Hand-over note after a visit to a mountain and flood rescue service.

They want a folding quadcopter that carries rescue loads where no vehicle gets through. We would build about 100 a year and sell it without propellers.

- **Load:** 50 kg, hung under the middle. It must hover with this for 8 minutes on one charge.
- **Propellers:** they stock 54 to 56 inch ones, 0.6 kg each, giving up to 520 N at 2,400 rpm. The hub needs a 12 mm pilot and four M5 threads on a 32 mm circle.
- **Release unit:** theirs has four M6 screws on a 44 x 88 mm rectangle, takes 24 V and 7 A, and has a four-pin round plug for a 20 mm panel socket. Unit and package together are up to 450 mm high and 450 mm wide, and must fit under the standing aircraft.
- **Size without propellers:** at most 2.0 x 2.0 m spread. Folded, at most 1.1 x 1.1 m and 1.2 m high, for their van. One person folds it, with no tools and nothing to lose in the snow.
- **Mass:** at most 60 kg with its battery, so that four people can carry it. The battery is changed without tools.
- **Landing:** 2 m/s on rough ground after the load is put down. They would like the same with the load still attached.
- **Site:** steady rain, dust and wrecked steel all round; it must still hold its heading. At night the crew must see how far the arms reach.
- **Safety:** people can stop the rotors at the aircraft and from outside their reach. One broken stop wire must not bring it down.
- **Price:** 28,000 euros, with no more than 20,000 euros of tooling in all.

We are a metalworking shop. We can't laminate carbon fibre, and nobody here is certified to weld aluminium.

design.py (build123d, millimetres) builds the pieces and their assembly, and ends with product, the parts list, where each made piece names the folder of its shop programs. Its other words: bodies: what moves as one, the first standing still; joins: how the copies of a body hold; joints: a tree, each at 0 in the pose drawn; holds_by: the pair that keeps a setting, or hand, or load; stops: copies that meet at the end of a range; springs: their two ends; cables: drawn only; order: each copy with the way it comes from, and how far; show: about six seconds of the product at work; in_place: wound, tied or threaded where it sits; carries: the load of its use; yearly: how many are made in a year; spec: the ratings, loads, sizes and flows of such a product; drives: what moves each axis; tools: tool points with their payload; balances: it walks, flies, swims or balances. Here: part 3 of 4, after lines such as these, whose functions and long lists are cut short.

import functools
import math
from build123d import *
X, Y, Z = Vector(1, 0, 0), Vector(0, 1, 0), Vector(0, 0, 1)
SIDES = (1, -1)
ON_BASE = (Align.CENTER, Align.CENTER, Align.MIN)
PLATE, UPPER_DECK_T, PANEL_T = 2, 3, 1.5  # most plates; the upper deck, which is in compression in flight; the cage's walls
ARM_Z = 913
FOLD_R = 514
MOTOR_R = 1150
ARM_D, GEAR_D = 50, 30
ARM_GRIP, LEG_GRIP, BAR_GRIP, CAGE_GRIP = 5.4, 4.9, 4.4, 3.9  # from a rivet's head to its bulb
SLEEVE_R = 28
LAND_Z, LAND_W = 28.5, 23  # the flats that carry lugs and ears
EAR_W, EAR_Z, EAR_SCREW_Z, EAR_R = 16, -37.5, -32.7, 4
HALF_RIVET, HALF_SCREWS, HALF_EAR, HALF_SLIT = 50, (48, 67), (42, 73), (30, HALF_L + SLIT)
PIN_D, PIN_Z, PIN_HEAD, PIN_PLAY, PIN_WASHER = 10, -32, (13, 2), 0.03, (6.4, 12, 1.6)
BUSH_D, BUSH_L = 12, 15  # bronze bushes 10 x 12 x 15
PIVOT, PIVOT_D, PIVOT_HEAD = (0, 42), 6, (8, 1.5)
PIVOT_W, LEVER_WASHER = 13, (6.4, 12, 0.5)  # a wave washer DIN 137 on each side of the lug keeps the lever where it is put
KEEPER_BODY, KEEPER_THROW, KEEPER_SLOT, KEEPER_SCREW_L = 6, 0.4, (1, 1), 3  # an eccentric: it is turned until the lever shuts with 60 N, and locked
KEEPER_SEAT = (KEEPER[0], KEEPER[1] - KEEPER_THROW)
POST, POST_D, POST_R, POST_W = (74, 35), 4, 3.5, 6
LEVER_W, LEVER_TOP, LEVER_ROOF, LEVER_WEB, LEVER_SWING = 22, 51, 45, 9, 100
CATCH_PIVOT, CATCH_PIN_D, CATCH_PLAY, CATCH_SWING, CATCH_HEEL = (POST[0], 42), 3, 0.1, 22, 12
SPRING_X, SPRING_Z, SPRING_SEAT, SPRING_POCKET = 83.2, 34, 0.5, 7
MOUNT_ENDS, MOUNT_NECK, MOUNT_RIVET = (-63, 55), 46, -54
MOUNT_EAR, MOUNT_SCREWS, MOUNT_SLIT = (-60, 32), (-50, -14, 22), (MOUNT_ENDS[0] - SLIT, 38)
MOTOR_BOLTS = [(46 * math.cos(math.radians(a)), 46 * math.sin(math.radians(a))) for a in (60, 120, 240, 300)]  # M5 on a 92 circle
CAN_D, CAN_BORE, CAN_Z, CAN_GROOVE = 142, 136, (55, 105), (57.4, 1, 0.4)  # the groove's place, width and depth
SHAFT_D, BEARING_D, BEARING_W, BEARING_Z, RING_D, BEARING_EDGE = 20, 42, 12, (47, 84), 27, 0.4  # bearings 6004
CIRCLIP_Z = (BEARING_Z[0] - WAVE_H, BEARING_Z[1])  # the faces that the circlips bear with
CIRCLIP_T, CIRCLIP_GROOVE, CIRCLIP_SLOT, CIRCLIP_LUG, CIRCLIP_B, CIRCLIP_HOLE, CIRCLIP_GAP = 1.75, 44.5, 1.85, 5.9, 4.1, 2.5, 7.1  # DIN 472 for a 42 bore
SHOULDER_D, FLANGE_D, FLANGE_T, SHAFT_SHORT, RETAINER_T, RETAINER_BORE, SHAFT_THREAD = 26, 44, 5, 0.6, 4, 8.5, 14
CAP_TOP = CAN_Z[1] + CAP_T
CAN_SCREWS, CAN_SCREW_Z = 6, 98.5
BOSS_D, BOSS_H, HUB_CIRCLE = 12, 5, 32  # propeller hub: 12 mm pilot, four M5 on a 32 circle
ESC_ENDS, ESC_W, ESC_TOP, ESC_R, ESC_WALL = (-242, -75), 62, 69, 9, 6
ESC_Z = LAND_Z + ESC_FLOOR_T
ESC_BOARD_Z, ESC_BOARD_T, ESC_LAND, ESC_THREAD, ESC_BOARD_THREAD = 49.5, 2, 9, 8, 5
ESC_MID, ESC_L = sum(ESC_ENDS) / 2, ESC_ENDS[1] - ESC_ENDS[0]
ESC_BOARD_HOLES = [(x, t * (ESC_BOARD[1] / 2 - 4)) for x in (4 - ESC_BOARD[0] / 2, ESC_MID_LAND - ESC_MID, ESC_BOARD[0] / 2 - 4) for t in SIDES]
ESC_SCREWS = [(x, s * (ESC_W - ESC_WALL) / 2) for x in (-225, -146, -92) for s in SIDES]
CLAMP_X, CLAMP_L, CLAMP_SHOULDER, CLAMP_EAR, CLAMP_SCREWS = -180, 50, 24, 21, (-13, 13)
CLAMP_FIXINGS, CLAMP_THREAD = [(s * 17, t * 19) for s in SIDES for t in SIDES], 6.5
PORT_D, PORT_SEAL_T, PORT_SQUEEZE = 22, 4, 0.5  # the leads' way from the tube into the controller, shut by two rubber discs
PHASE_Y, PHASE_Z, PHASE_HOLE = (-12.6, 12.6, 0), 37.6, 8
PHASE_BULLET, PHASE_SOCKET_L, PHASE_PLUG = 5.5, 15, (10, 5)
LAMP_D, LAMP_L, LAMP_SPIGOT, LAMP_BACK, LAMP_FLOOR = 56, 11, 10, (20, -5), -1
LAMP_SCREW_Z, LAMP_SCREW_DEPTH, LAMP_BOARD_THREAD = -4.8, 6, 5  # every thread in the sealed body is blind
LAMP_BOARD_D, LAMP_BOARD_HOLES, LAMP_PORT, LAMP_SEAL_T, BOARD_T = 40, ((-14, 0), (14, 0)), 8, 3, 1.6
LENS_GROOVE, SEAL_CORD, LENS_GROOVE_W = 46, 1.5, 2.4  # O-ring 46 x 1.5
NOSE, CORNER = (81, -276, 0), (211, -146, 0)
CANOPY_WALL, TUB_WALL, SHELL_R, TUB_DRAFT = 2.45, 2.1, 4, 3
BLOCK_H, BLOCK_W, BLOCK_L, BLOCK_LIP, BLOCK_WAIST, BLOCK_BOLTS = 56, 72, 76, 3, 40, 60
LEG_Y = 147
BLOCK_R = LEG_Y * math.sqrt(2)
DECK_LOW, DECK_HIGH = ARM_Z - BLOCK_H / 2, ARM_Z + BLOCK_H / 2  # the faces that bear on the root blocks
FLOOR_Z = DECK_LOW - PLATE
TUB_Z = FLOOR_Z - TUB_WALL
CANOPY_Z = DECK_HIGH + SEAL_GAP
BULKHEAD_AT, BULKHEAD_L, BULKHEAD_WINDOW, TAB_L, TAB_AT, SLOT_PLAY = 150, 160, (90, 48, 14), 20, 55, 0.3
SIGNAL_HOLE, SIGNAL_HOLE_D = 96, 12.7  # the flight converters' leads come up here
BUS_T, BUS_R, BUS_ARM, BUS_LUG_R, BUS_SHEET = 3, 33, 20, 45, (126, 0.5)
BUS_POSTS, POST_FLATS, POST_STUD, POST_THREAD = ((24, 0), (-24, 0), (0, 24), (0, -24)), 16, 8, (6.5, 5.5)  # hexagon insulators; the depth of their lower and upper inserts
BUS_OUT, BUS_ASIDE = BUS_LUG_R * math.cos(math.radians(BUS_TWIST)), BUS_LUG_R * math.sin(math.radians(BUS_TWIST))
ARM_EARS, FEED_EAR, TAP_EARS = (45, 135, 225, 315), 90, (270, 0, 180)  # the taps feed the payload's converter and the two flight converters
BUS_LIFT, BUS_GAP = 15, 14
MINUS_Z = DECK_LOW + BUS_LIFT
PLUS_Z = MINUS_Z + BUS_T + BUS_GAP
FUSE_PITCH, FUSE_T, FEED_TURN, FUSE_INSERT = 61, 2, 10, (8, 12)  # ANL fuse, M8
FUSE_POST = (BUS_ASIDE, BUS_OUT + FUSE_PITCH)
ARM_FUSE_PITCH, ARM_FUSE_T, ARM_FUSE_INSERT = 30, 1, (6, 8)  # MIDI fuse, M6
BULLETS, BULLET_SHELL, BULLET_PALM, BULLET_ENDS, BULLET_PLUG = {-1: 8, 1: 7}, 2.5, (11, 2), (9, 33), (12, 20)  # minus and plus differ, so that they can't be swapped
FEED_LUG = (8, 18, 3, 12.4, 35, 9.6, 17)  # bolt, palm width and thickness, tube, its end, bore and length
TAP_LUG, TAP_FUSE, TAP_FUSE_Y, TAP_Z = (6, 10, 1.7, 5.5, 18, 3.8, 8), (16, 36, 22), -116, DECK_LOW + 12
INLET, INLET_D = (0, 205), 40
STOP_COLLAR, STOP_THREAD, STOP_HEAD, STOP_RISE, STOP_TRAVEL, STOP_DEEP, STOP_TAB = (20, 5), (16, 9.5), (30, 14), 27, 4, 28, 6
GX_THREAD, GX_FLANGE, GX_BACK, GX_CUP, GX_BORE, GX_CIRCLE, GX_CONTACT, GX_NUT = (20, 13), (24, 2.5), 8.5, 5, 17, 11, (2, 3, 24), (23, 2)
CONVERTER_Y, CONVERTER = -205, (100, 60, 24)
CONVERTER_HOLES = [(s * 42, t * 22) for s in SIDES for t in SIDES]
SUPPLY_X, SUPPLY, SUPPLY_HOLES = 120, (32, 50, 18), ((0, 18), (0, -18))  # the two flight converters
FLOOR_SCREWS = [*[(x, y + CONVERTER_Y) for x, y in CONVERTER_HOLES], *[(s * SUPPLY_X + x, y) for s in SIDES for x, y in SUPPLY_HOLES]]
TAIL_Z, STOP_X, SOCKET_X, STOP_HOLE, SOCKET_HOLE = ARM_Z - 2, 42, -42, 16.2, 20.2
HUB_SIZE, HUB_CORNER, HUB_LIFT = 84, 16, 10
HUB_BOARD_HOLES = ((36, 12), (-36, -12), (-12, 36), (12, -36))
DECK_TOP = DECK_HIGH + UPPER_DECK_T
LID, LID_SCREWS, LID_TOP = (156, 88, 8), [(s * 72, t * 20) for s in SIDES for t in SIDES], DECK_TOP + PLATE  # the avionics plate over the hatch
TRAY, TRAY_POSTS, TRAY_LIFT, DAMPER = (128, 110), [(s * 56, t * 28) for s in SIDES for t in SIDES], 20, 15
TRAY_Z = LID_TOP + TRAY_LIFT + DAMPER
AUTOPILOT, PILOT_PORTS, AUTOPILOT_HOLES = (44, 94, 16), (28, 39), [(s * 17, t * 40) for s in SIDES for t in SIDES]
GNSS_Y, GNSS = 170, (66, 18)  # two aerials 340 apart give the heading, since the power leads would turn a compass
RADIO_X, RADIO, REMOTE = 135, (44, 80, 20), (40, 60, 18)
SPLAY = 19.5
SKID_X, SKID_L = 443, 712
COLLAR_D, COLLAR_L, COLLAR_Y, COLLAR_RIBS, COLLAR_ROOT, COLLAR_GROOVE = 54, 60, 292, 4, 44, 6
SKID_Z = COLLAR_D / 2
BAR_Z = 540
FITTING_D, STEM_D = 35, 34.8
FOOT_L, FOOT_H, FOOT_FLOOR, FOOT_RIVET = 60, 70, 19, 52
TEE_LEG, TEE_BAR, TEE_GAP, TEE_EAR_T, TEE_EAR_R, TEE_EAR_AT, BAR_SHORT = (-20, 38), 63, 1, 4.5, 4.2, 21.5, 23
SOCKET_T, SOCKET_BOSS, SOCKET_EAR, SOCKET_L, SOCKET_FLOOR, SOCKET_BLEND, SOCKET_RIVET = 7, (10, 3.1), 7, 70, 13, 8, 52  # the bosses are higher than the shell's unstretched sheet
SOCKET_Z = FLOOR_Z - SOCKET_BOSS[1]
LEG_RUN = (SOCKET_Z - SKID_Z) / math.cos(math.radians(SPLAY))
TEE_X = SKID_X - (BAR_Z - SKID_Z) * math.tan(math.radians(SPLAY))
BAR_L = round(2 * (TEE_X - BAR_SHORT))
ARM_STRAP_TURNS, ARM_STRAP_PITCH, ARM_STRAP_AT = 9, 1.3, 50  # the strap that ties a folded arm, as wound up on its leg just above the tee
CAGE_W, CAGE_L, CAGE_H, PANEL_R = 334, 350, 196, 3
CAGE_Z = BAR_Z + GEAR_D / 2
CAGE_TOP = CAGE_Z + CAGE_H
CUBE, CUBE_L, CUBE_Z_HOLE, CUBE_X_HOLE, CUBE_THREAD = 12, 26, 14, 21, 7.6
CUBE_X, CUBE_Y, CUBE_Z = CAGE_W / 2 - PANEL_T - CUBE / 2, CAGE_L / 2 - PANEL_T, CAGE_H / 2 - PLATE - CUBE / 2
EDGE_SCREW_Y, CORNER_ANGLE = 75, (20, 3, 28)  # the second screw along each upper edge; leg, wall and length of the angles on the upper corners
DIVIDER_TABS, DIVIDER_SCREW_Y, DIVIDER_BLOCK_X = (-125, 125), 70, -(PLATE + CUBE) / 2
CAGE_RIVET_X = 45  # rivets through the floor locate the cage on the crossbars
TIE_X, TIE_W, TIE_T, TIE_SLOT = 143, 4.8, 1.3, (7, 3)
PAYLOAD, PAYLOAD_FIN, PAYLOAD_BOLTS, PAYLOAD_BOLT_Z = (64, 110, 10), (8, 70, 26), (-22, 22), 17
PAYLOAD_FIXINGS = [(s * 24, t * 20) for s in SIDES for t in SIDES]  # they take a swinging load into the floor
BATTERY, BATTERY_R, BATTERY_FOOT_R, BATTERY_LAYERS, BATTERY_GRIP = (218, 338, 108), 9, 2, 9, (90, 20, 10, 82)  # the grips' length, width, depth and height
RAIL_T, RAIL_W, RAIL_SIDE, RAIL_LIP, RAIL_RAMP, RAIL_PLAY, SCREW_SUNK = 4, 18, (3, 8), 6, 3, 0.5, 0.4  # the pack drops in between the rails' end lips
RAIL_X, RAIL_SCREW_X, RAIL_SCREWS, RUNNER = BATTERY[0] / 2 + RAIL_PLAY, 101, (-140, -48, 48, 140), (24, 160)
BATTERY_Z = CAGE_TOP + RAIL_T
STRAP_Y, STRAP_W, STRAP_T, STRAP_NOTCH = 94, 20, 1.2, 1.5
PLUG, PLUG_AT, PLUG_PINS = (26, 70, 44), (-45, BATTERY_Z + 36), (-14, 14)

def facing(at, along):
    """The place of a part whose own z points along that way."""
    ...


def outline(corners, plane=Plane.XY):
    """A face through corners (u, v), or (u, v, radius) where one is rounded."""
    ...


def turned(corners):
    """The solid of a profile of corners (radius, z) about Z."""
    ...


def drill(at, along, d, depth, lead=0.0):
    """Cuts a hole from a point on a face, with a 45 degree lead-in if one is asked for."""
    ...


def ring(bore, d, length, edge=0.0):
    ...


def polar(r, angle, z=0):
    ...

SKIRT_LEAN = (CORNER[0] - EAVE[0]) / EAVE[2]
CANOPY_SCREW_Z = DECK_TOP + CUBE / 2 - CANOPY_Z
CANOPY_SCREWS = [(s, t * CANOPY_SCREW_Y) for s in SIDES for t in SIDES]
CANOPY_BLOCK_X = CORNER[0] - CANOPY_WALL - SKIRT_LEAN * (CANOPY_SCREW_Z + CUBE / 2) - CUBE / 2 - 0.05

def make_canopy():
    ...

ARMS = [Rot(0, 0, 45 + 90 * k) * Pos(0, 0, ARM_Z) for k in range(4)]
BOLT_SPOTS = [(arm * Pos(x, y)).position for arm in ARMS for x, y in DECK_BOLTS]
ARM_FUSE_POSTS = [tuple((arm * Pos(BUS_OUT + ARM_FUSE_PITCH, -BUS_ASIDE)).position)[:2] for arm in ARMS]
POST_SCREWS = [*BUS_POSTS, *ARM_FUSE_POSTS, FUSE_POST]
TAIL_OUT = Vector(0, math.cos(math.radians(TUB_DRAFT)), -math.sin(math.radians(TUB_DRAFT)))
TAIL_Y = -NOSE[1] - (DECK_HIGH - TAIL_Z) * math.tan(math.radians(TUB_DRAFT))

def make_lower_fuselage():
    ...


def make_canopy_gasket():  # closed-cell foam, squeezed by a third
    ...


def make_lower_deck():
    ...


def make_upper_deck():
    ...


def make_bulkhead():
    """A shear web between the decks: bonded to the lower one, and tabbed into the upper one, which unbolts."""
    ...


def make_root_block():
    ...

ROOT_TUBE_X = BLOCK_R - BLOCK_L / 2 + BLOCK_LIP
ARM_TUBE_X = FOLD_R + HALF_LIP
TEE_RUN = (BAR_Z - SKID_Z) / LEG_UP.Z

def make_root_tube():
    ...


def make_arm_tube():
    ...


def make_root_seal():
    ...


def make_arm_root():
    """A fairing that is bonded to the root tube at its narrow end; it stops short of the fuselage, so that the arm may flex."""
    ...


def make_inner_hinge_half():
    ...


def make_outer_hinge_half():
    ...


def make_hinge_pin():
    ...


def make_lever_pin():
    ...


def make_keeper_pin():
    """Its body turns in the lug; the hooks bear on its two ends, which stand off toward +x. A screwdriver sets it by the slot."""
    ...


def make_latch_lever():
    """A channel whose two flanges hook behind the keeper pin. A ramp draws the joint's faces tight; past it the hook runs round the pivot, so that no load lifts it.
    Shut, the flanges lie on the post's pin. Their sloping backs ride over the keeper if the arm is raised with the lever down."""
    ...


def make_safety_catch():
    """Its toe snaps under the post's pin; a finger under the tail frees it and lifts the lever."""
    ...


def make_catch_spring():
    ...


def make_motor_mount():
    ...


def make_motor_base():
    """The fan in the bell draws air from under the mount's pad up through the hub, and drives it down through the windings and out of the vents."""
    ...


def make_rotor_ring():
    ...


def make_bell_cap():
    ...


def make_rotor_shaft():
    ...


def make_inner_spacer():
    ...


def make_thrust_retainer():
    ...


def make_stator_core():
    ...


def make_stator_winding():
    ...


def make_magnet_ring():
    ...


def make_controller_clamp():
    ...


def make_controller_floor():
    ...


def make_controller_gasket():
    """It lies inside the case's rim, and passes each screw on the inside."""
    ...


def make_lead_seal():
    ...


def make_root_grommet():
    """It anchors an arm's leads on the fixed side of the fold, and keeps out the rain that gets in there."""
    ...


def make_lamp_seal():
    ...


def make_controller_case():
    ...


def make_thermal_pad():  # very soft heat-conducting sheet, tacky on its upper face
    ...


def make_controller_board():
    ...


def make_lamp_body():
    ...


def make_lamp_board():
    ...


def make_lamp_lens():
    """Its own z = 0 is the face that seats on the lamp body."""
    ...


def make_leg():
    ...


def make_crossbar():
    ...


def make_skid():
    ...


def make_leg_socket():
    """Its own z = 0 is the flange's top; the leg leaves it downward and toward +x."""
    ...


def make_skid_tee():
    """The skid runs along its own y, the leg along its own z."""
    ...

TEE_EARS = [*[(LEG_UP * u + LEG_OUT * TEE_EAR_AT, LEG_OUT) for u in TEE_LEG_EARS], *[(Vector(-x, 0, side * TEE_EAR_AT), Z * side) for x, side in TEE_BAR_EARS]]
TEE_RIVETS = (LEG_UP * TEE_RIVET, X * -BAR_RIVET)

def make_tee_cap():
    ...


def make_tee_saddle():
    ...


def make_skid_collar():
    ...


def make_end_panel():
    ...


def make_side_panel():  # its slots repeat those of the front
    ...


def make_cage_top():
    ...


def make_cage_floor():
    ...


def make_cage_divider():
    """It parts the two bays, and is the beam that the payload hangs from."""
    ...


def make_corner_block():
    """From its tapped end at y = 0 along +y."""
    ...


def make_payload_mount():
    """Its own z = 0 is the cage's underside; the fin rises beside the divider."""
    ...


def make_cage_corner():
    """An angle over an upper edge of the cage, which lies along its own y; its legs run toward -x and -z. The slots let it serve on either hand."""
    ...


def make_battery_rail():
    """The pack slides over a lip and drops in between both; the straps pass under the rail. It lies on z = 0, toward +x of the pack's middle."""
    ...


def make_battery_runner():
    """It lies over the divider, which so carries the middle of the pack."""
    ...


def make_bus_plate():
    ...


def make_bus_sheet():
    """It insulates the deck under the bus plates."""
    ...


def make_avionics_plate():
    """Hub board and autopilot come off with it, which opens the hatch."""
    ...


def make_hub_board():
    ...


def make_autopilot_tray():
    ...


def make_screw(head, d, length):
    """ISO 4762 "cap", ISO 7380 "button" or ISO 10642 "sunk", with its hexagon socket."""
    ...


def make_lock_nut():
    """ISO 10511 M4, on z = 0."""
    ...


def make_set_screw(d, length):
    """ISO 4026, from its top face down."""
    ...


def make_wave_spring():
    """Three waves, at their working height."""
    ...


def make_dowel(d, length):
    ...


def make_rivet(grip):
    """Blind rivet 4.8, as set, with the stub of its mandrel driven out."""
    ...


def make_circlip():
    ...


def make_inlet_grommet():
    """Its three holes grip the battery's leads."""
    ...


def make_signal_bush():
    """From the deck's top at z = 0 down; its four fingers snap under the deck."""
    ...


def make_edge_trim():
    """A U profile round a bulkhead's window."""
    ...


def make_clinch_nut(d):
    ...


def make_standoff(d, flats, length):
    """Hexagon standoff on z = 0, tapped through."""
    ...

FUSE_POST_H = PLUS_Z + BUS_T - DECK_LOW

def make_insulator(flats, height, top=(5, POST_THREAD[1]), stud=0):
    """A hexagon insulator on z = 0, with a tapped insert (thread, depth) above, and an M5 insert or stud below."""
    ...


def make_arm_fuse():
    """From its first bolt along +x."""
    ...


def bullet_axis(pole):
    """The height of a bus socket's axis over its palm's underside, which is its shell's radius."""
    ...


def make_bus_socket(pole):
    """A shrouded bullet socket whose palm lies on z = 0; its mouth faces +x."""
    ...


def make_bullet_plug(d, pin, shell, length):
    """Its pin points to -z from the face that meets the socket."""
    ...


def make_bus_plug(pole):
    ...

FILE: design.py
def make_phase_socket():
    """From the case's outer face at z = 0 inward; its collar bears inside the wall."""
    r, bore = PHASE_HOLE / 2 - 0.05, PHASE_BULLET / 2
    return turned([(bore, 0), (r, 0), (r, -ESC_WALL), (r + 1.2, -ESC_WALL), (r + 1.2, -ESC_WALL - 1.5), (r, -ESC_WALL - 1.5), (r, -PHASE_SOCKET_L), (0, -PHASE_SOCKET_L), (0, -11), (bore, -11)])


def make_fuse():
    """From its first bolt along +y."""
    with BuildPart() as fuse:
        with BuildSketch():
            SlotArc(Edge.make_line((0, 0), (0, FUSE_PITCH)), 20)
            with Locations((0, 0), (0, FUSE_PITCH)):
                Circle(4.3, mode=Mode.SUBTRACT)
        extrude(amount=FUSE_T)
        with Locations((0, FUSE_PITCH / 2, FUSE_T / 2)):
            Box(22, 32, 10)
    return fuse.part


def make_lug(bolt, width, thick, d, end, bore, barrel):
    """A tube lug on z = 0; its lead leaves along +x, at end."""
    with BuildPart() as terminal:
        with BuildSketch():
            Circle(width / 2)
            with Locations((width / 4, 0)):
                Rectangle(width / 2 + 0.2, width)
            Circle(bolt / 2 + 0.2, mode=Mode.SUBTRACT)
        extrude(amount=thick)
        with BuildSketch(Plane.YZ.offset(width / 2)):  # the flat palm opens into the tube
            with Locations((0, thick / 2)):
                RectangleRounded(width, thick, 0.2 * thick)
        with BuildSketch(Plane.YZ.offset(end - barrel)):
            with Locations((0, d / 2)):
                RectangleRounded(d, d, d / 2 - 0.02)
        loft()
        with BuildSketch(Plane.YZ.offset(end - barrel)):
            with Locations((0, d / 2)):
                Circle(d / 2)
        extrude(amount=barrel)
        drill((end, 0, d / 2), -X, bore, barrel)
        drill((end - barrel + 1.3, 0, d), -Z, 1.6, d / 2)  # to see that the wire is home
    return terminal.part


def boxed(size, radius, holes=(), thread=4):
    """A closed unit on z = 0, with tapped holes in its underside."""
    with BuildPart() as unit:
        with BuildSketch():
            RectangleRounded(*size[:2], radius)
        extrude(amount=size[2])
        chamfer(unit.edges().group_by(Axis.Z)[-1], 1.5)
        for x, y in holes:
            drill((x, y, 0), Z, thread, 8)
    return unit.part


def make_converter_fuse():
    with BuildPart() as holder:
        add(boxed((*TAP_FUSE[:2], TAP_FUSE[2] - 6), 3))
        add(boxed((TAP_FUSE[0] - 4, 24, TAP_FUSE[2]), 2))  # the cap over the blade fuse
    return holder.part


def make_converter():
    with BuildPart() as converter:
        add(boxed(CONVERTER, 4, CONVERTER_HOLES))
        with Locations((0, 0, CONVERTER[2])):
            with GridLocations(8, 0, 10, 1):
                Box(4, CONVERTER[1], 12, mode=Mode.SUBTRACT)
    return converter.part


def make_autopilot():
    with BuildPart() as autopilot:
        add(boxed(AUTOPILOT, 4, AUTOPILOT_HOLES, 3))
        add(boxed((38, 38, AUTOPILOT[2] + 15), 3))  # the damped sensor block
        with Locations((0, 0, AUTOPILOT[2])):
            with Locations(*[(s * 9, t * y) for s in SIDES for t in SIDES for y in PILOT_PORTS]):
                Box(12, 5, 8, mode=Mode.SUBTRACT)  # keyed sockets
    return autopilot.part


def make_gnss():
    return turned([(0, 0), (GNSS[0] / 2, 0), (GNSS[0] / 2, GNSS[1], 9), (0, GNSS[1])])


def make_radio(size, aerials):
    with BuildPart() as radio:
        add(boxed(size, 4))
        with Locations(*[(0, y, size[2]) for y in aerials]):
            Cylinder(4.5, 24, align=ON_BASE)  # stub aerials
    return radio.part


def make_damper():
    """A thin silicone bellows between two steel ends; four of them hold the autopilot at 14 Hz, under the rotors' 29 to 80."""
    r, wall = DAMPER / 2, 0.8
    outside = [(r - 2, 0), (r - 2, 1.5), (r, 3.5), (r - 2.5, 5.5), (r, 7.5), (r - 2, 9.5), (r - 2, DAMPER)]
    with BuildPart() as damper:
        add(turned([(0, -10), (2, -10), (2, 0), *outside, (0, DAMPER)]))
        add(turned([(0, 1.5), *[(x - wall, z) for x, z in outside[1:-1]], (0, 9.5)]), mode=Mode.SUBTRACT)
        drill((0, 0, DAMPER), -Z, 4, DAMPER - 9)
    return damper.part


def make_stop_body():
    """Collar and threaded barrel; z = 0 is the panel's face."""
    (r, depth), (collar, top), stem = (STOP_THREAD[0] / 2, STOP_THREAD[1]), STOP_COLLAR, 0.41 * STOP_THREAD[0] + 0.15
    return turned([(0, -depth), (r, -depth), (r, 0), (collar / 2, 0), (collar / 2, top, 1.2), (stem, top), (stem, 0), (0, 0)])


def make_stop_head():
    stem, foot, under = 0.41 * STOP_THREAD[0], STOP_COLLAR[1] - 0.8, STOP_RISE - STOP_HEAD[1]
    with BuildPart() as head:
        add(turned([(0, foot), (stem, foot), (stem, under), (STOP_HEAD[0] / 2, under, 1.5), (STOP_HEAD[0] / 2, STOP_RISE, STOP_HEAD[1] / 2), (0, STOP_RISE)]))
        with BuildSketch(Plane.XY.offset(STOP_RISE)):  # arrows that show the way to turn
            for a in (0, 120, 240):
                SlotArc(Edge.make_three_point_arc(*[polar(0.19 * STOP_HEAD[0], a + turn) for turn in (0, 30, 60)]), 0.035 * STOP_HEAD[0])
                with Locations(Pos(polar(0.19 * STOP_HEAD[0], a)) * Rot(0, 0, a + 30)):
                    RegularPolygon(0.07 * STOP_HEAD[0], 3)
        extrude(amount=-0.7, mode=Mode.SUBTRACT)
    return head.part


def make_stop_nut():
    with BuildPart() as nut:
        with BuildSketch(Plane.XY.offset(-TUB_WALL)):
            Circle(STOP_COLLAR[0] / 2)
            with PolarLocations(STOP_COLLAR[0] / 2, 12):
                Circle(1, mode=Mode.SUBTRACT)
            Circle(STOP_THREAD[0] / 2, mode=Mode.SUBTRACT)
        extrude(amount=-4)
    return nut.part


def make_stop_contacts():
    with BuildPart() as contacts:
        with BuildSketch(Plane.XY.offset(-STOP_THREAD[1])):
            RectangleRounded(STOP_COLLAR[0], STOP_COLLAR[0], 2)
        extrude(amount=-6)  # coupling on the barrel's end
        with Locations((0, 0, -STOP_DEEP)):
            with GridLocations(8.8, 0, 2, 1):
                Box(8.5, 17.8, STOP_DEEP - STOP_THREAD[1] - 6, align=ON_BASE)
        with Locations((0, 0, -STOP_DEEP - STOP_TAB)):
            with GridLocations(8.8, 13.32, 2, 2):
                Box(2.8, 0.5, STOP_TAB, align=ON_BASE)
    return contacts.part


def make_socket_shell():
    """GX20; z = 0 is the panel's back."""
    r, bore, (flange, thick), front = GX_THREAD[0] / 2, GX_BORE / 2, GX_FLANGE, GX_THREAD[1]
    with BuildPart() as shell:
        add(turned([(bore, -GX_BACK), (r, -GX_BACK), (r, -thick), (flange / 2, -thick), (flange / 2, 0), (r, 0), (r, front - 0.4), (r - 0.4, front), (bore, front)]))
        with Locations((0, bore, 0)):
            Box(2.2, 1.2, front, align=ON_BASE, mode=Mode.SUBTRACT)  # for the plug's key
    return shell.part


def make_socket_insert():
    with BuildPart() as insert:
        with BuildSketch(Plane.XY.offset(-GX_BACK)):
            Circle(GX_BORE / 2 + 0.01)
            with PolarLocations(GX_CIRCLE / 2, 4, 45):
                Circle(GX_CONTACT[1] / 2 + 0.03, mode=Mode.SUBTRACT)
        extrude(amount=GX_BACK + GX_THREAD[1] - 0.5)
    return insert.part


def make_socket_pins():
    """The live side has the hollow contacts, sunk in the insert."""
    bore, r, end = GX_CONTACT[0] / 2, GX_CONTACT[1] / 2, -GX_BACK - GX_CUP
    mouth = end + GX_CONTACT[2]
    pin = turned([(0, end + GX_CUP - 0.5), (bore, end + GX_CUP - 0.5), (bore, end), (r, end), (r, mouth), (bore, mouth), (bore, 0), (0, 0)])
    with BuildPart() as pins:
        with PolarLocations(GX_CIRCLE / 2, 4, 45):
            add(pin)
    return pins.part


def make_socket_cap():
    r, start, end = GX_THREAD[0] / 2 - 0.2, TUB_WALL + GX_NUT[1] + 0.5, GX_THREAD[1]
    return turned([(r, start), (r + 1.7, start), (r + 1.7, end + 1.5, 1), (0, end + 1.5), (0, end), (r, end)])


def make_socket_nut():
    with BuildPart() as nut:
        with BuildSketch(Plane.XY.offset(TUB_WALL)):
            RegularPolygon(GX_NUT[0] / 2, 6, major_radius=False)
            Circle(GX_THREAD[0] / 2 + 0.04, mode=Mode.SUBTRACT)
        extrude(amount=GX_NUT[1])
    return nut.part


def make_battery():
    """A stack of cells in a ribbed hard case, with a grip in each side; the socket is in the left one."""
    with BuildPart() as pack:
        Box(*BATTERY, align=ON_BASE)
        fillet(pack.edges() - pack.edges().group_by(Axis.Z)[0], BATTERY_R)
        fillet(pack.edges().group_by(Axis.Z)[0], BATTERY_FOOT_R)
        for s in SIDES:
            with BuildSketch(Plane.YZ.offset(s * BATTERY[0] / 2)):
                with Locations((0, BATTERY_GRIP[3])):
                    SlotOverall(*BATTERY_GRIP[:2])
            extrude(amount=BATTERY_GRIP[2], both=True, mode=Mode.SUBTRACT)
        pitch = (BATTERY[2] - 2 * BATTERY_R) / BATTERY_LAYERS
        for k in range(BATTERY_LAYERS // 2, BATTERY_LAYERS):
            with Locations(*[(0, s * (BATTERY[1] / 2 + 3.2), BATTERY_R + k * pitch) for s in SIDES]):
                Cylinder(4, BATTERY[0], rotation=(0, 90, 0), mode=Mode.SUBTRACT)
        for y in PLUG_PINS:
            drill((-BATTERY[0] / 2, PLUG_AT[0] + y, PLUG_AT[1] - BATTERY_Z), X, 12, 22)
    return pack.part


def make_battery_plug():
    """Its own z points away from the battery."""
    with BuildPart() as plug:
        add(boxed((PLUG[2], PLUG[1], PLUG[0]), 6))
        with Locations((PLUG[2] / 2, 0, 0)):
            Box(6, 16, PLUG[0] - 4, align=ON_BASE)  # the latch's thumb piece
        with Locations(*[(0, y, 0) for y in PLUG_PINS]):
            Cylinder(6, 20, align=(Align.CENTER, Align.CENTER, Align.MAX))
    return plug.part


def make_battery_strap():
    """Round the battery and under both rails; z = 0 is the cage's top."""
    side, top = RAIL_X + RAIL_SIDE[0], RAIL_T + BATTERY[2]
    with BuildPart() as strap:
        for out, mode in ((STRAP_T, Mode.ADD), (0, Mode.SUBTRACT)):
            half = [(side + out, STRAP_NOTCH - out, 0.1 + out), (side + out, RAIL_T + RAIL_SIDE[1]), (BATTERY[0] / 2 + out, top + out, BATTERY_R + out)]
            extrude(outline([*half, *[(-x, *rest) for x, *rest in half[::-1]]], Plane.XZ), amount=STRAP_W / 2, both=True, mode=mode)
    return strap.part


def make_arm_strap():
    """Wound up on its leg, in half turns about two centres by turns, so that each layer lies just clear of the last."""
    with BuildPart() as strap:
        with BuildSketch():
            with BuildLine():
                for out in (0, STRAP_T):
                    for k in range(2 * ARM_STRAP_TURNS):
                        r, x, side = GEAR_D / 2 + out + k * ARM_STRAP_PITCH / 2, k % 2 * ARM_STRAP_PITCH / 2, (-1) ** k
                        ThreePointArc((x + side * r, 0), (x, side * r), (x - side * r, 0))
                for x in (GEAR_D / 2, GEAR_D / 2 + ARM_STRAP_TURNS * ARM_STRAP_PITCH):
                    Line((x, 0), (x + STRAP_T, 0))
            make_face()
        extrude(amount=STRAP_W / 2, both=True)
    return strap.part


def make_cable_tie():
    """Round a crossbar along x, and over the cage's floor."""
    with BuildPart() as tie:
        for out, mode in ((TIE_T, Mode.ADD), (0, Mode.SUBTRACT)):
            r = GEAR_D / 2 + out
            with BuildSketch(Plane.YZ):
                Circle(r)
                add(outline([(-r, 0), (r, 0), (r, r + PLATE, 0.5 + out), (-r, r + PLATE, 0.5 + out)]))
            extrude(amount=TIE_W / 2, both=True, mode=mode)
        with Locations((0, 0, -GEAR_D / 2 - 0.5)):
            Box(7, 8, 5, align=(Align.CENTER, Align.CENTER, Align.MAX))
    return tie.part


# ---------------------------------------------------------------- where each copy sits

FOLDS = [arm * Pos(FOLD_R, 0, 0) for arm in ARMS]
PODS = [arm * Pos(MOTOR_R, 0, 0) for arm in ARMS]
LAMPS = [pod * Pos(MOUNT_ENDS[1], 0, 0) * Rot(0, 90, 0) for pod in PODS]
ESC_BOARDS = [pod * Pos(ESC_MID, 0, ESC_BOARD_Z) * Rot(180, 0, 0) for pod in PODS]
HALVES = [Rot(0, 0, 0), Rot(0, 0, 180)]
LEGS = [(half, y * LEG_Y) for half in HALVES for y in SIDES]
FEET = [half * Pos(SKID_X, y, SKID_Z) * Rot(0, -SPLAY, 0) for half, y in LEGS]
TEES = [half * Pos(TEE_X, y, BAR_Z) for half, y in LEGS]
CAGE_MID = CAGE_Z + CAGE_H / 2
UPRIGHT = Rot(0, 0, 90) * Rot(90, 0, 0)
CUBES = [(half * Pos(s * CUBE_X, -CUBE_Y, CAGE_MID + t * CUBE_Z), s, t) for t in (-1, 1) for half in HALVES for s in SIDES]
EDGE_BLOCKS = [(half * Pos(s * CUBE_X, -EDGE_SCREW_Y - CUBE_Z_HOLE, CAGE_MID + CUBE_Z), s) for half in HALVES for s in SIDES]
DIVIDER_BLOCKS = [Pos(DIVIDER_BLOCK_X, s * (DIVIDER_SCREW_Y - CUBE_Z_HOLE), CAGE_MID + t * CUBE_Z) * Rot(0, 0, 90 - 90 * s) for t in (-1, 1) for s in SIDES]
RAILS = [half * Pos(0, 0, CAGE_TOP) for half in HALVES]
RAIL_SPOTS = [(RAIL_SCREW_X, y) for y in RAIL_SCREWS]
CANOPY_BLOCKS = [Pos(s * CANOPY_BLOCK_X, y - s * CUBE_X_HOLE, CANOPY_Z + CANOPY_SCREW_Z) * Rot(0, 0, 90 - 90 * s) for s, y in CANOPY_SCREWS]
STOP, SOCKET = (facing(Vector(x, TAIL_Y, TAIL_Z) - TAIL_OUT * depth, TAIL_OUT) for x, depth in ((STOP_X, 0), (SOCKET_X, TUB_WALL)))
POLES_Z = {-1: MINUS_Z + BUS_T, 1: PLUS_Z + BUS_T}  # the tops of the minus and the plus plate
HUB_Z = LID_TOP + HUB_LIFT
BULKHEADS = [Rot(0, 0, 90 * k) * Pos(BULKHEAD_AT - PLATE / 2, 0, ARM_Z) * UPRIGHT for k in range(4)]
HALF_T = EAR_W / 2

def each(frames, *places):
    return [frame * place for frame in frames for place in places or [Location()]]


def across(spot, y):
    """On the flank at y of a sleeve or lug, pointing out of it."""
    return facing((spot[0], y, spot[1]), Y * math.copysign(1, y))


def rivets(x):
    return [across((x, 0), side * SLEEVE_R) for side in SIDES]


def ear_screws(xs):
    return [across((x, EAR_SCREW_Z), -HALF_T) for x in xs]


def on(spots, z, way=Z):
    return [facing((x, y, z), way) for x, y, *_ in map(tuple, spots)]


def bus_ears(*angles):
    """On top of these ears, first of the minus plate, then of the plus plate; x points outward."""
    return [Rot(0, 0, angle) * Pos(BUS_OUT, -pole * BUS_ASIDE, top) for pole, top in POLES_Z.items() for angle in angles]


FEED_LUGS = [bus_ears(FEED_EAR)[0] * Rot(0, 0, FEED_TURN), bus_ears(FEED_EAR)[1] * Pos(FUSE_PITCH, 0, FUSE_T)]
ARM_FUSES = bus_ears(*ARM_EARS)[4:]
BUS_SOCKETS = {-1: bus_ears(*ARM_EARS)[:4], 1: each(ARM_FUSES, Pos(ARM_FUSE_PITCH, 0, ARM_FUSE_T))}
BUS_PLUGS = {pole: each(sockets, facing((BULLET_ENDS[1], 0, bullet_axis(pole)), X)) for pole, sockets in BUS_SOCKETS.items()}
PHASE_PORTS = each(PODS, *[facing((ESC_ENDS[1], y, PHASE_Z), X) for y in PHASE_Y])
UNDER_EAR = Pos(0, 0, -BUS_T) * Rot(180, 0, 0)

PLACES = {
    "Lower fuselage": [Location()],
    "Canopy": [Pos(0, 0, CANOPY_Z)],
    "Canopy gasket": [Pos(0, 0, DECK_HIGH)],
    "Canopy block": CANOPY_BLOCKS,
    "Canopy block screw": each(CANOPY_BLOCKS, facing((0, CUBE_Z_HOLE, -CUBE / 2 - UPPER_DECK_T), -Z)),
    "Canopy screw": [facing((s * (CORNER[0] - SKIRT_LEAN * (CANOPY_SCREW_Z - 3.8)), y, CANOPY_Z + CANOPY_SCREW_Z), X * s) for s, y in CANOPY_SCREWS],
    "Lower deck": [Pos(0, 0, FLOOR_Z)],
    "Upper deck": [Pos(0, 0, DECK_HIGH)],
    "Signal bush": on([(s * SIGNAL_HOLE, 0) for s in SIDES], DECK_TOP),
    "Bulkhead": BULKHEADS,
    "Edge trim": BULKHEADS[1::2],
    "Root block": each(ARMS, Pos(BLOCK_R, 0, 0)),
    "Root rivet": each(ARMS, *rivets(BLOCK_R)),
    "Deck bolt": on(BOLT_SPOTS, DECK_TOP),
    "Root tube": each(ARMS, Pos(ROOT_TUBE_X, 0, 0)),
    "Root grommet": each(ARMS, Pos(BLOCK_R - BLOCK_L / 2, 0, 0) * UPRIGHT),
    "Root seal": each(ARMS, facing((BLOCK_R + BLOCK_L / 2, 0, 0), X)),
    "Arm root": ARMS,
    "Inner hinge half": FOLDS,
    "Inner ear screw": each(FOLDS, *ear_screws([-x for x in HALF_SCREWS])),
    "Inner rivet": each(FOLDS, *rivets(-HALF_RIVET)),
    "Hinge pin": each(FOLDS, across((0, PIN_Z), SLEEVE_R)),
    "Hinge pin washer": each(FOLDS, across((0, PIN_Z), -SLEEVE_R)),
    "Hinge pin screw": each(FOLDS, across((0, PIN_Z), -SLEEVE_R - PIN_WASHER[2])),
    "Outer hinge half": FOLDS,
    "Hinge bush": each(FOLDS, *[facing((0, 0, PIN_Z), Y * side) for side in SIDES]),
    "Outer ear screw": each(FOLDS, *ear_screws(HALF_SCREWS)),
    "Outer rivet": each(FOLDS, *rivets(HALF_RIVET)),
    "Keeper pin": each(FOLDS, Location(Plane((KEEPER_SEAT[0], 0, KEEPER_SEAT[1]), x_dir=Z, z_dir=Y))),
    "Keeper screw": each(FOLDS, Pos(KEEPER_SEAT[0], 0, KEEPER_SEAT[1] + (KEEPER_BODY - PIN_PLAY) / 2 + KEEPER_SCREW_L)),
    "Post pin": each(FOLDS, facing((POST[0], -LEVER_W / 2, POST[1]), Y)),
    "Latch lever": FOLDS,
    "Lever washer": each(FOLDS, *[across(PIVOT, side * PIVOT_W / 2) for side in SIDES]),
    "Lever pin": each(FOLDS, across(PIVOT, LEVER_W / 2)),
    "Lever pin screw": each(FOLDS, across(PIVOT, -LEVER_W / 2)),
    "Safety catch": FOLDS,
    "Catch pin": each(FOLDS, facing((CATCH_PIVOT[0], -LEVER_W / 2, CATCH_PIVOT[1]), Y)),
    "Catch spring": each(FOLDS, Pos(SPRING_X, 0, SPRING_Z)),
    "Arm tube": each(ARMS, Pos(ARM_TUBE_X, 0, 0)),
    "Motor mount": PODS,
    "Mount ear screw": each(PODS, *ear_screws(MOUNT_SCREWS)),
    "Mount rivet": each(PODS, *rivets(MOUNT_RIVET)),
    "Motor screw": each(PODS, *on(MOTOR_BOLTS, LAND_Z, -Z)),
    "Motor base": PODS,
    "Stator core": PODS,
    "Stator winding": PODS,
    "Bearing outer ring": each(PODS, *[Pos(0, 0, z) for z in BEARING_Z]),
    "Bearing inner ring": each(PODS, *[Pos(0, 0, z) for z in BEARING_Z]),
    "Inner spacer": each(PODS, Pos(0, 0, BEARING_Z[0] + BEARING_W)),
    "Circlip": each(PODS, *[Pos(0, 0, z - CIRCLIP_T) for z in CIRCLIP_Z]),
    "Wave spring": each(PODS, Pos(0, 0, CIRCLIP_Z[0])),
    "Rotor shaft": PODS,
    "Bell cap": PODS,
    "Cap screw": each(PODS, *on([polar(HUB_CIRCLE / 2, 45 + 90 * k) for k in range(4)], CAP_TOP)),
    "Rotor ring": PODS,
    "Can screw": each(PODS, *[facing(polar(CAN_D / 2, 360 * k / CAN_SCREWS, CAN_SCREW_Z), polar(1, 360 * k / CAN_SCREWS)) for k in range(CAN_SCREWS)]),
    "Magnet ring": PODS,
    "Thrust retainer": each(PODS, Pos(0, 0, BEARING_Z[0] - RETAINER_T)),
    "Retainer screw": each(PODS, facing((0, 0, BEARING_Z[0] - RETAINER_T), -Z)),
    "Controller clamp": each(PODS, Pos(CLAMP_X, 0, 0)),
    "Clamp ear screw": each(PODS, *ear_screws([CLAMP_X + x for x in CLAMP_SCREWS])),
    "Controller floor": each(PODS, Pos(0, 0, LAND_Z)),
    "Controller floor screw": each(PODS, *on([(CLAMP_X + x, y) for x, y in CLAMP_FIXINGS], ESC_Z)),
    "Lead seal": each(PODS, *[Pos(CLAMP_X, 0, ESC_Z - n * PORT_SEAL_T) for n in (2, 1)]),
    "Controller gasket": each(PODS, Pos(0, 0, ESC_Z)),
    "Controller case": PODS,
    "Case screw": each(PODS, *on(ESC_SCREWS, LAND_Z, -Z)),
    "Thermal pad": each(PODS, Pos(0, 0, ESC_BOARD_Z)),
    "Controller board": ESC_BOARDS,
    "Controller board screw": each(ESC_BOARDS, *on(ESC_BOARD_HOLES, ESC_BOARD_T)),
    "Phase socket": PHASE_PORTS,
    "Phase plug": PHASE_PORTS,
    "Lamp body": LAMPS,
    "Lamp screw": each(PODS, *[across((MOUNT_ENDS[1] + LAMP_SCREW_Z, 0), side * SLEEVE_R) for side in SIDES]),
    "Lamp seal": each(LAMPS, Pos(0, 0, LAMP_BACK[1])),
    "Lamp board": each(LAMPS, Pos(0, 0, LAMP_FLOOR)),
    "Lamp board screw": each(LAMPS, *on(LAMP_BOARD_HOLES, LAMP_FLOOR + BOARD_T)),
    "Lamp lens": each(LAMPS, Pos(0, 0, LAMP_L)),
    "Lens seal": each(LAMPS, Pos(0, 0, LAMP_L - LENS_GROOVE_W / 2)),
    "Skid": each(HALVES, Pos(SKID_X, -SKID_L / 2, SKID_Z) * Rot(0, 0, 90)),
    "Skid tee": FEET,
    "Skid collar": each(HALVES, *[facing((SKID_X, s * COLLAR_Y, SKID_Z), Y * s) for s in SIDES]),
    "Leg": each(FEET, Pos(0, 0, FOOT_FLOOR) * Rot(0, -90, 0)),
    "Leg socket": [half * Pos(LEG_Y, y, SOCKET_Z) for half, y in LEGS],
    "Leg rivet": each(FEET, facing((-STEM_D / 2, 0, FOOT_RIVET), -X), facing((-FITTING_D / 2, 0, LEG_RUN - SOCKET_RIVET), -X)),
    "Crossbar": [Pos(-BAR_L / 2, s * LEG_Y, BAR_Z) for s in SIDES],
    "Tee cap": TEES,
    "Tee saddle": TEES,
    "Tee rivet": each(TEES, facing(TEE_RIVETS[0] + Y * (FITTING_D / 2), Y)),
    "Bar rivet": each(TEES, facing(TEE_RIVETS[1] + Y * (STEM_D / 2), Y)),
    "Tee screw": each(TEES, *[across((at.X, at.Z), -TEE_GAP / 2 - TEE_EAR_T) for at, _ in TEE_EARS]),
    "Arm strap": each(FEET, Pos(0, 0, TEE_RUN + ARM_STRAP_AT)),
    "Cage floor": [Pos(0, 0, CAGE_Z)],
    "Cage top": [Pos(0, 0, CAGE_TOP - PLATE)],
    "Cage divider": [Pos(-PLATE / 2, 0, CAGE_MID) * UPRIGHT],
    "End panel": each(HALVES, Pos(0, -CUBE_Y, CAGE_MID) * Rot(90, 0, 0)),
    "Side panel": each(HALVES, Pos(CAGE_W / 2 - PANEL_T, 0, CAGE_MID) * UPRIGHT),
    "Corner block": [cube for cube, _, _ in CUBES],
    "Edge block": [block for block, _ in EDGE_BLOCKS],
    "Divider block": DIVIDER_BLOCKS,
    "Divider screw": [Pos(PLATE / 2, s * (DIVIDER_SCREW_Y + CUBE_X_HOLE - CUBE_Z_HOLE), CAGE_MID + t * CUBE_Z) * Rot(0, 90, 0) for t in (-1, 1) for s in SIDES],
    "Cage floor screw": each([cube for cube, _, _ in CUBES[:4]] + DIVIDER_BLOCKS[:2], facing((0, CUBE_Z_HOLE, -CUBE / 2 - PLATE), -Z)),
    "Cage top screw": [block * Pos(0, CUBE_Z_HOLE, CUBE / 2 + PLATE) for block, _ in EDGE_BLOCKS],
    "Side panel screw": [block * facing((s * (CUBE / 2 + PANEL_T), CUBE_X_HOLE, 0), X * s) for block, s, *_ in CUBES[:4] + EDGE_BLOCKS],
    "Cage corner": each(HALVES, *[Pos(CAGE_W / 2, s * (CUBE_Y - (CUBE_X_HOLE + CUBE_Z_HOLE) / 2), CAGE_TOP) for s in SIDES]),
    "Cage corner screw": [cube * facing(spot, out) for cube, s, _ in CUBES[4:]
                          for spot, out in (((0, CUBE_Z_HOLE, CUBE / 2 + PLATE + CORNER_ANGLE[1]), Z), ((s * (CUBE / 2 + PANEL_T + CORNER_ANGLE[1]), CUBE_X_HOLE, 0), X * s))],
    "End panel screw": [cube * facing((0, -PANEL_T, 0), -Y) for cube, _, _ in CUBES],
    "Cage rivet": on([(s * CAGE_RIVET_X, t * LEG_Y) for s in SIDES for t in SIDES], CAGE_Z + PLATE),
    "Cable tie": [Pos(s * TIE_X, t * LEG_Y, BAR_Z) for s in SIDES for t in SIDES],
    "Payload mount": [Pos(0, 0, CAGE_Z)],
    "Payload mount bolt": [facing((-PLATE / 2, y, CAGE_Z + PAYLOAD_BOLT_Z), -X) for y in PAYLOAD_BOLTS],
    "Payload mount screw": on(PAYLOAD_FIXINGS, CAGE_Z + PLATE),
    "Battery rail": RAILS,
    "Rail screw": each(RAILS, *on(RAIL_SPOTS, RAIL_T - SCREW_SUNK)),
    "Rail nut": each(RAILS, *on(RAIL_SPOTS, -PLATE, -Z)),
    "Battery runner": [Pos(DIVIDER_BLOCK_X, 0, CAGE_TOP)],
    "Runner screw": on([(DIVIDER_BLOCK_X, s * DIVIDER_SCREW_Y) for s in SIDES], BATTERY_Z - SCREW_SUNK),
    "Battery": [Pos(0, 0, BATTERY_Z)],
    "Battery strap": [Pos(0, s * STRAP_Y, CAGE_TOP) for s in SIDES],
    "Battery plug": [Pos(-BATTERY[0] / 2, *PLUG_AT) * Rot(0, -90, 0)],
    "Inlet grommet": [Pos(*INLET, FLOOR_Z) * Rot(0, 0, 180)],
    "Floor screw": on(FLOOR_SCREWS, TUB_Z, -Z),
    "Bus sheet": [Pos(0, 0, DECK_LOW)],
    "Bus spacer": on(BUS_POSTS, DECK_LOW),
    "Bus post screw": on(POST_SCREWS, TUB_Z, -Z),
    "Bus standoff": on(BUS_POSTS, POLES_Z[-1]),
    "Bus plate": [Pos(0, 0, POLES_Z[-1]) * Rot(0, 180, 0), Pos(0, 0, PLUS_Z)],
    "Lug nut": each(bus_ears(*ARM_EARS, *TAP_EARS), UNDER_EAR),
    "Feed nut": each(bus_ears(FEED_EAR), UNDER_EAR),
    "Bus screw": on(BUS_POSTS, POLES_Z[1]),
    "Arm fuse post": on(ARM_FUSE_POSTS, DECK_LOW),
    "Arm fuse": ARM_FUSES,
    "Arm fuse screw": each(ARM_FUSES, Pos(0, 0, ARM_FUSE_T)),
    "Minus socket": BUS_SOCKETS[-1],
    "Plus socket": BUS_SOCKETS[1],
    "Minus plug": BUS_PLUGS[-1],
    "Plus plug": BUS_PLUGS[1],
    "Bus socket screw": each(BUS_SOCKETS[-1] + BUS_SOCKETS[1], Pos(0, 0, BULLET_PALM[1])),
    "Tap lug": bus_ears(*TAP_EARS),
    "Tap lug screw": each(bus_ears(*TAP_EARS), Pos(0, 0, TAP_LUG[2])),
    "Feed lug": FEED_LUGS,
    "Feed screw": [ear * Pos(0, 0, thick) for ear, thick in zip(bus_ears(FEED_EAR), (FEED_LUG[2], FUSE_T))],
    "Fuse screw": [FEED_LUGS[1] * Pos(0, 0, FEED_LUG[2])],
    "Fuse insulator": [Pos(*FUSE_POST, DECK_LOW)],
    "Main fuse": [Pos(BUS_ASIDE, BUS_OUT, POLES_Z[1])],
    "Converter fuse": [Pos(-BUS_ASIDE, TAP_FUSE_Y, DECK_LOW)],
    "Converter": [Pos(0, CONVERTER_Y, DECK_LOW)],
    "Flight converter": each(HALVES, Pos(SUPPLY_X, 0, DECK_LOW)),
    "Stop body": [STOP],
    "Stop head": [STOP],
    "Stop nut": [STOP],
    "Stop contacts": [STOP],
    "Socket shell": [SOCKET],
    "Socket insert": [SOCKET],
    "Socket pins": [SOCKET],
    "Socket nut": [SOCKET],
    "Socket cap": [SOCKET],
    "Avionics plate": [Pos(0, 0, DECK_TOP)],
    "Avionics screw": on(LID_SCREWS, LID_TOP),
    "Hub standoff": on(HUB_BOARD_HOLES, LID_TOP),
    "Hub board": [Pos(0, 0, HUB_Z)],
    "Hub screw": on(HUB_BOARD_HOLES, DECK_TOP, -Z) + on(HUB_BOARD_HOLES, HUB_Z + BOARD_T),
    "Tray post": on(TRAY_POSTS, LID_TOP),
    "Tray post screw": on(TRAY_POSTS, DECK_TOP, -Z),
    "Damper": on(TRAY_POSTS, LID_TOP + TRAY_LIFT),
    "Autopilot tray": [Pos(0, 0, TRAY_Z)],
    "Tray screw": on(TRAY_POSTS, TRAY_Z + PLATE),
    "Autopilot": [Pos(0, 0, TRAY_Z + PLATE)],
    "Autopilot screw": on(AUTOPILOT_HOLES, TRAY_Z, -Z),
    "Satellite receiver": [Pos(0, s * GNSS_Y, DECK_TOP) for s in SIDES],
    "Radio": [Pos(RADIO_X, 0, DECK_TOP)],
    "Stop receiver": [Pos(-RADIO_X, 0, DECK_TOP)],
}
RIVETED = {"Root": "Root tube", "Inner": "Root tube", "Outer": "Arm tube", "Mount": "Arm tube", "Leg": "Leg", "Tee": "Leg", "Bar": "Crossbar"}  # the tube that each is set in

SCREWS = {  # head, thread, length, and whether the head is bright. Those in metal carry a patch of thread lock
    "Canopy block screw": ("button", 4, 10, False), "Canopy screw": ("button", 4, 8, False), "Deck bolt": ("cap", 5, 70, False),
    "Inner ear screw": ("cap", 4, 16, False), "Outer ear screw": ("cap", 4, 16, False), "Mount ear screw": ("cap", 4, 16, False), "Clamp ear screw": ("cap", 4, 16, False),
    "Hinge pin screw": ("button", 6, 10, True), "Lever pin screw": ("button", 4, 8, True), "Motor screw": ("cap", 5, 12, False), "Cap screw": ("sunk", 4, 8, False),
    "Can screw": ("sunk", 3, 8, True), "Retainer screw": ("button", 8, 16, False), "Controller floor screw": ("button", 3, 8, True), "Case screw": ("button", 3, 10, False),
    "Controller board screw": ("button", 3, 6, True), "Lamp screw": ("button", 3, 8, False), "Lamp board screw": ("button", 3, 6, True), "Tee screw": ("cap", 3, 10, True),
    "Cage floor screw": ("button", 4, 8, False), "Cage top screw": ("button", 4, 8, True), "Side panel screw": ("button", 4, 8, False), "End panel screw": ("button", 4, 8, True),
    "Divider screw": ("button", 4, 8, False), "Cage corner screw": ("button", 4, 12, True), "Payload mount bolt": ("cap", 5, 10, False), "Payload mount screw": ("button", 4, 10, False),
    "Rail screw": ("sunk", 4, 12, False), "Runner screw": ("sunk", 4, 12, False), "Floor screw": ("button", 4, 10, False), "Bus post screw": ("button", 5, 10, False),
    "Bus screw": ("button", 5, 8, True), "Arm fuse screw": ("button", 6, 10, True), "Bus socket screw": ("button", 6, 10, True), "Tap lug screw": ("button", 6, 10, True),
    "Feed screw": ("button", 8, 12, True), "Fuse screw": ("button", 8, 16, True), "Avionics screw": ("button", 3, 5, True),
    "Hub screw": ("button", 3, 6, True), "Tray post screw": ("button", 4, 8, True), "Tray screw": ("button", 4, 6, True), "Autopilot screw": ("button", 3, 6, True),
}
SCREW_STANDARD = {"cap": "ISO4762", "button": "ISO7380", "sunk": "ISO10642"}


def placed(name, shape=None):
    shape = shape or make_screw(*SCREWS[name][:3])
    return [place * shape for place in PLACES[name]]


if __name__ == "__main__":
    arm_rivet, leg_rivet, block = make_rivet(ARM_GRIP), make_rivet(LEG_GRIP), make_corner_block()
    assembly = Compound(children=[
        *placed("Lower fuselage", make_lower_fuselage()),  # Lower fuselage
        *placed("Canopy", make_canopy()),  # Canopy
        *placed("Canopy gasket", make_canopy_gasket()),  # Canopy gasket
        *placed("Canopy block", block),  # Canopy block
        *placed("Canopy block screw"),  # Canopy block screw
        *placed("Canopy screw"),  # Canopy screw
        *placed("Lower deck", make_lower_deck()),  # Lower deck
        *placed("Upper deck", make_upper_deck()),  # Upper deck
        *placed("Signal bush", make_signal_bush()),  # Signal bush
        *placed("Bulkhead", make_bulkhead()),  # Bulkhead
        *placed("Edge trim", make_edge_trim()),  # Edge trim
        *placed("Root block", make_root_block()),  # Root block
        *placed("Root rivet", arm_rivet),  # Root rivet
        *placed("Deck bolt"),  # Deck bolt
        *placed("Root tube", make_root_tube()),  # Root tube
        *placed("Root grommet", make_root_grommet()),  # Root grommet
        *placed("Root seal", make_root_seal()),  # Root seal
        *placed("Arm root", make_arm_root()),  # Arm root
        *placed("Inner hinge half", make_inner_hinge_half()),  # Inner hinge half
        *placed("Inner ear screw"),  # Inner ear screw
        *placed("Inner rivet", arm_rivet),  # Inner rivet
        *placed("Hinge pin", make_hinge_pin()),  # Hinge pin
        *placed("Hinge pin washer", ring(*PIN_WASHER)),  # Hinge pin washer
        *placed("Hinge pin screw"),  # Hinge pin screw
        *placed("Outer hinge half", make_outer_hinge_half()),  # Outer hinge half
        *placed("Hinge bush", ring(PIN_D, BUSH_D, BUSH_L)),  # Hinge bush
        *placed("Outer ear screw"),  # Outer ear screw
        *placed("Outer rivet", arm_rivet),  # Outer rivet
        *placed("Keeper pin", make_keeper_pin()),  # Keeper pin
        *placed("Keeper screw", make_set_screw(3, KEEPER_SCREW_L)),  # Keeper screw
        *placed("Post pin", make_dowel(POST_D, LEVER_W)),  # Post pin
        *placed("Latch lever", make_latch_lever()),  # Latch lever
        *placed("Lever washer", ring(*LEVER_WASHER)),  # Lever washer
        *placed("Lever pin", make_lever_pin()),  # Lever pin
        *placed("Lever pin screw"),  # Lever pin screw
        *placed("Safety catch", make_safety_catch()),  # Safety catch
        *placed("Catch pin", make_dowel(CATCH_PIN_D, LEVER_W)),  # Catch pin
        *placed("Catch spring", make_catch_spring()),  # Catch spring
        *placed("Arm tube", make_arm_tube()),  # Arm tube
        *placed("Motor mount", make_motor_mount()),  # Motor mount
        *placed("Mount ear screw"),  # Mount ear screw
        *placed("Mount rivet", arm_rivet),  # Mount rivet
        *placed("Motor screw"),  # Motor screw
        *placed("Motor base", make_motor_base()),  # Motor base
        *placed("Stator core", make_stator_core()),  # Stator core
        *placed("Stator winding", make_stator_winding()),  # Stator winding
        *placed("Bearing outer ring", ring(RING_D + 0.5, BEARING_D, BEARING_W, BEARING_EDGE)),  # Bearing outer ring
        *placed("Bearing inner ring", ring(SHAFT_D, RING_D, BEARING_W, BEARING_EDGE)),  # Bearing inner ring
        *placed("Inner spacer", make_inner_spacer()),  # Inner spacer
        *placed("Circlip", make_circlip()),  # Circlip
        *placed("Wave spring", make_wave_spring()),  # Wave spring
        *placed("Rotor shaft", make_rotor_shaft()),  # Rotor shaft
        *placed("Bell cap", make_bell_cap()),  # Bell cap
        *placed("Cap screw"),  # Cap screw
        *placed("Rotor ring", make_rotor_ring()),  # Rotor ring
        *placed("Can screw"),  # Can screw
        *placed("Magnet ring", make_magnet_ring()),  # Magnet ring
        *placed("Thrust retainer", make_thrust_retainer()),  # Thrust retainer
        *placed("Retainer screw"),  # Retainer screw
        *placed("Controller clamp", make_controller_clamp()),  # Controller clamp
        *placed("Clamp ear screw"),  # Clamp ear screw
        *placed("Controller floor", make_controller_floor()),  # Controller floor
        *placed("Controller floor screw"),  # Controller floor screw
        *placed("Lead seal", make_lead_seal()),  # Lead seal
        *placed("Controller gasket", make_controller_gasket()),  # Controller gasket
        *placed("Controller case", make_controller_case()),  # Controller case
        *placed("Case screw"),  # Case screw
        *placed("Thermal pad", make_thermal_pad()),  # Thermal pad
        *placed("Controller board", make_controller_board()),  # Controller board
        *placed("Controller board screw"),  # Controller board screw
        *placed("Phase socket", make_phase_socket()),  # Phase socket
        *placed("Phase plug", make_bullet_plug(PHASE_BULLET, PHASE_PLUG[0], PHASE_HOLE, PHASE_PLUG[1])),  # Phase plug
        *placed("Lamp body", make_lamp_body()),  # Lamp body
        *placed("Lamp screw"),  # Lamp screw
        *placed("Lamp seal", make_lamp_seal()),  # Lamp seal
        *placed("Lamp board", make_lamp_board()),  # Lamp board
        *placed("Lamp board screw"),  # Lamp board screw
        *placed("Lamp lens", make_lamp_lens()),  # Lamp lens
        *placed("Lens seal", Torus((LENS_GROOVE + SEAL_CORD) / 2, SEAL_CORD / 2)),  # Lens seal
        *placed("Skid", make_skid()),  # Skid
        *placed("Skid tee", make_skid_tee()),  # Skid tee
        *placed("Skid collar", make_skid_collar()),  # Skid collar
        *placed("Leg", make_leg()),  # Leg
        *placed("Leg socket", make_leg_socket()),  # Leg socket
        *placed("Leg rivet", leg_rivet),  # Leg rivet
        *placed("Crossbar", make_crossbar()),  # Crossbar
        *placed("Tee cap", make_tee_cap()),  # Tee cap
        *placed("Tee saddle", make_tee_saddle()),  # Tee saddle
        *placed("Tee rivet", leg_rivet),  # Tee rivet
        *placed("Bar rivet", make_rivet(BAR_GRIP)),  # Bar rivet
        *placed("Tee screw"),  # Tee screw
        *placed("Arm strap", make_arm_strap()),  # Arm strap
        *placed("Cage floor", make_cage_floor()),  # Cage floor
        *placed("Cage top", make_cage_top()),  # Cage top
        *placed("Cage divider", make_cage_divider()),  # Cage divider
        *placed("End panel", make_end_panel()),  # End panel
        *placed("Side panel", make_side_panel()),  # Side panel
        *placed("Corner block", block),  # Corner block
        *placed("Edge block", block),  # Edge block
        *placed("Divider block", block),  # Divider block
        *placed("Divider screw"),  # Divider screw
        *placed("Cage floor screw"),  # Cage floor screw
        *placed("Cage top screw"),  # Cage top screw
        *placed("Side panel screw"),  # Side panel screw
        *placed("Cage corner", make_cage_corner()),  # Cage corner
        *placed("Cage corner screw"),  # Cage corner screw
        *placed("End panel screw"),  # End panel screw
        *placed("Cage rivet", make_rivet(CAGE_GRIP)),  # Cage rivet
        *placed("Cable tie", make_cable_tie()),  # Cable tie
        *placed("Payload mount", make_payload_mount()),  # Payload mount
        *placed("Payload mount bolt"),  # Payload mount bolt
        *placed("Payload mount screw"),  # Payload mount screw
        *placed("Battery rail", make_battery_rail()),  # Battery rail
        *placed("Rail screw"),  # Rail screw
        *placed("Rail nut", make_lock_nut()),  # Rail nut
        *placed("Battery runner", make_battery_runner()),  # Battery runner
        *placed("Runner screw"),  # Runner screw
        *placed("Battery", make_battery()),  # Battery
        *placed("Battery strap", make_battery_strap()),  # Battery strap
        *placed("Battery plug", make_battery_plug()),  # Battery plug
        *placed("Inlet grommet", make_inlet_grommet()),  # Inlet grommet
        *placed("Floor screw"),  # Floor screw
        *placed("Bus sheet", make_bus_sheet()),  # Bus sheet
        *placed("Bus spacer", make_insulator(POST_FLATS, BUS_LIFT)),  # Bus spacer
        *placed("Bus post screw"),  # Bus post screw
        *placed("Bus standoff", make_insulator(POST_FLATS, BUS_GAP, stud=POST_STUD)),  # Bus standoff
        *placed("Bus plate", make_bus_plate()),  # Bus plate
        *placed("Lug nut", make_clinch_nut(6)),  # Lug nut
        *placed("Feed nut", make_clinch_nut(8)),  # Feed nut
        *placed("Bus screw"),  # Bus screw
        *placed("Arm fuse post", make_insulator(POST_FLATS, FUSE_POST_H, ARM_FUSE_INSERT)),  # Arm fuse post
        *placed("Arm fuse", make_arm_fuse()),  # Arm fuse
        *placed("Arm fuse screw"),  # Arm fuse screw
        *placed("Minus socket", make_bus_socket(-1)),  # Minus socket
        *placed("Plus socket", make_bus_socket(1)),  # Plus socket
        *placed("Minus plug", make_bus_plug(-1)),  # Minus plug
        *placed("Plus plug", make_bus_plug(1)),  # Plus plug
        *placed("Bus socket screw"),  # Bus socket screw
        *placed("Tap lug", make_lug(*TAP_LUG)),  # Tap lug
        *placed("Tap lug screw"),  # Tap lug screw
        *placed("Feed lug", make_lug(*FEED_LUG)),  # Feed lug
        *placed("Feed screw"),  # Feed screw
        *placed("Fuse screw"),  # Fuse screw
        *placed("Fuse insulator", make_insulator(POST_FLATS + 4, FUSE_POST_H, FUSE_INSERT)),  # Fuse insulator
        *placed("Main fuse", make_fuse()),  # Main fuse

        *placed("Converter fuse", make_converter_fuse()),  # Converter fuse
        *placed("Converter", make_converter()),  # Converter
        *placed("Flight converter", boxed(SUPPLY, 3, SUPPLY_HOLES)),  # Flight converter
        *placed("Stop body", make_stop_body()),  # Stop body
        *placed("Stop head", make_stop_head()),  # Stop head
        *placed("Stop nut", make_stop_nut()),  # Stop nut
        *placed("Stop contacts", make_stop_contacts()),  # Stop contacts
        *placed("Socket shell", make_socket_shell()),  # Socket shell
        *placed("Socket insert", make_socket_insert()),  # Socket insert
        *placed("Socket pins", make_socket_pins()),  # Socket pins
        *placed("Socket nut", make_socket_nut()),  # Socket nut
        *placed("Socket cap", make_socket_cap()),  # Socket cap
        *placed("Avionics plate", make_avionics_plate()),  # Avionics plate
        *placed("Avionics screw"),  # Avionics screw
        *placed("Hub standoff", make_standoff(3, 5.5, HUB_LIFT)),  # Hub standoff
        *placed("Hub board", make_hub_board()),  # Hub board
        *placed("Hub screw"),  # Hub screw
        *placed("Tray post", make_standoff(4, 7, TRAY_LIFT)),  # Tray post
        *placed("Tray post screw"),  # Tray post screw
        *placed("Damper", make_damper()),  # Damper
        *placed("Autopilot tray", make_autopilot_tray()),  # Autopilot tray
        *placed("Tray screw"),  # Tray screw
        *placed("Autopilot", make_autopilot()),  # Autopilot
        *placed("Autopilot screw"),  # Autopilot screw
        *placed("Satellite receiver", make_gnss()),  # Satellite receiver
        *placed("Radio", make_radio(RADIO, (-28, 28))),  # Radio
        *placed("Stop receiver", make_radio(REMOTE, (-18,))),  # Stop receiver
    ])


# ---------------------------------------------------------------- the product


def of(name, k=None, parts=4):
    """The names of a piece's copies: all, or those of the k-th of so many arms, legs or sides."""
    count = len(PLACES[name])
    return [f"{name}-{i + 1}" for i in (range(count) if k is None else range(k * count // parts, (k + 1) * count // parts))]


def one(name, k):
    return f"{name}-{k + 1}"


def at(frame, *point):
    return [round(v, 3) for v in (frame * Pos(*point)).position]
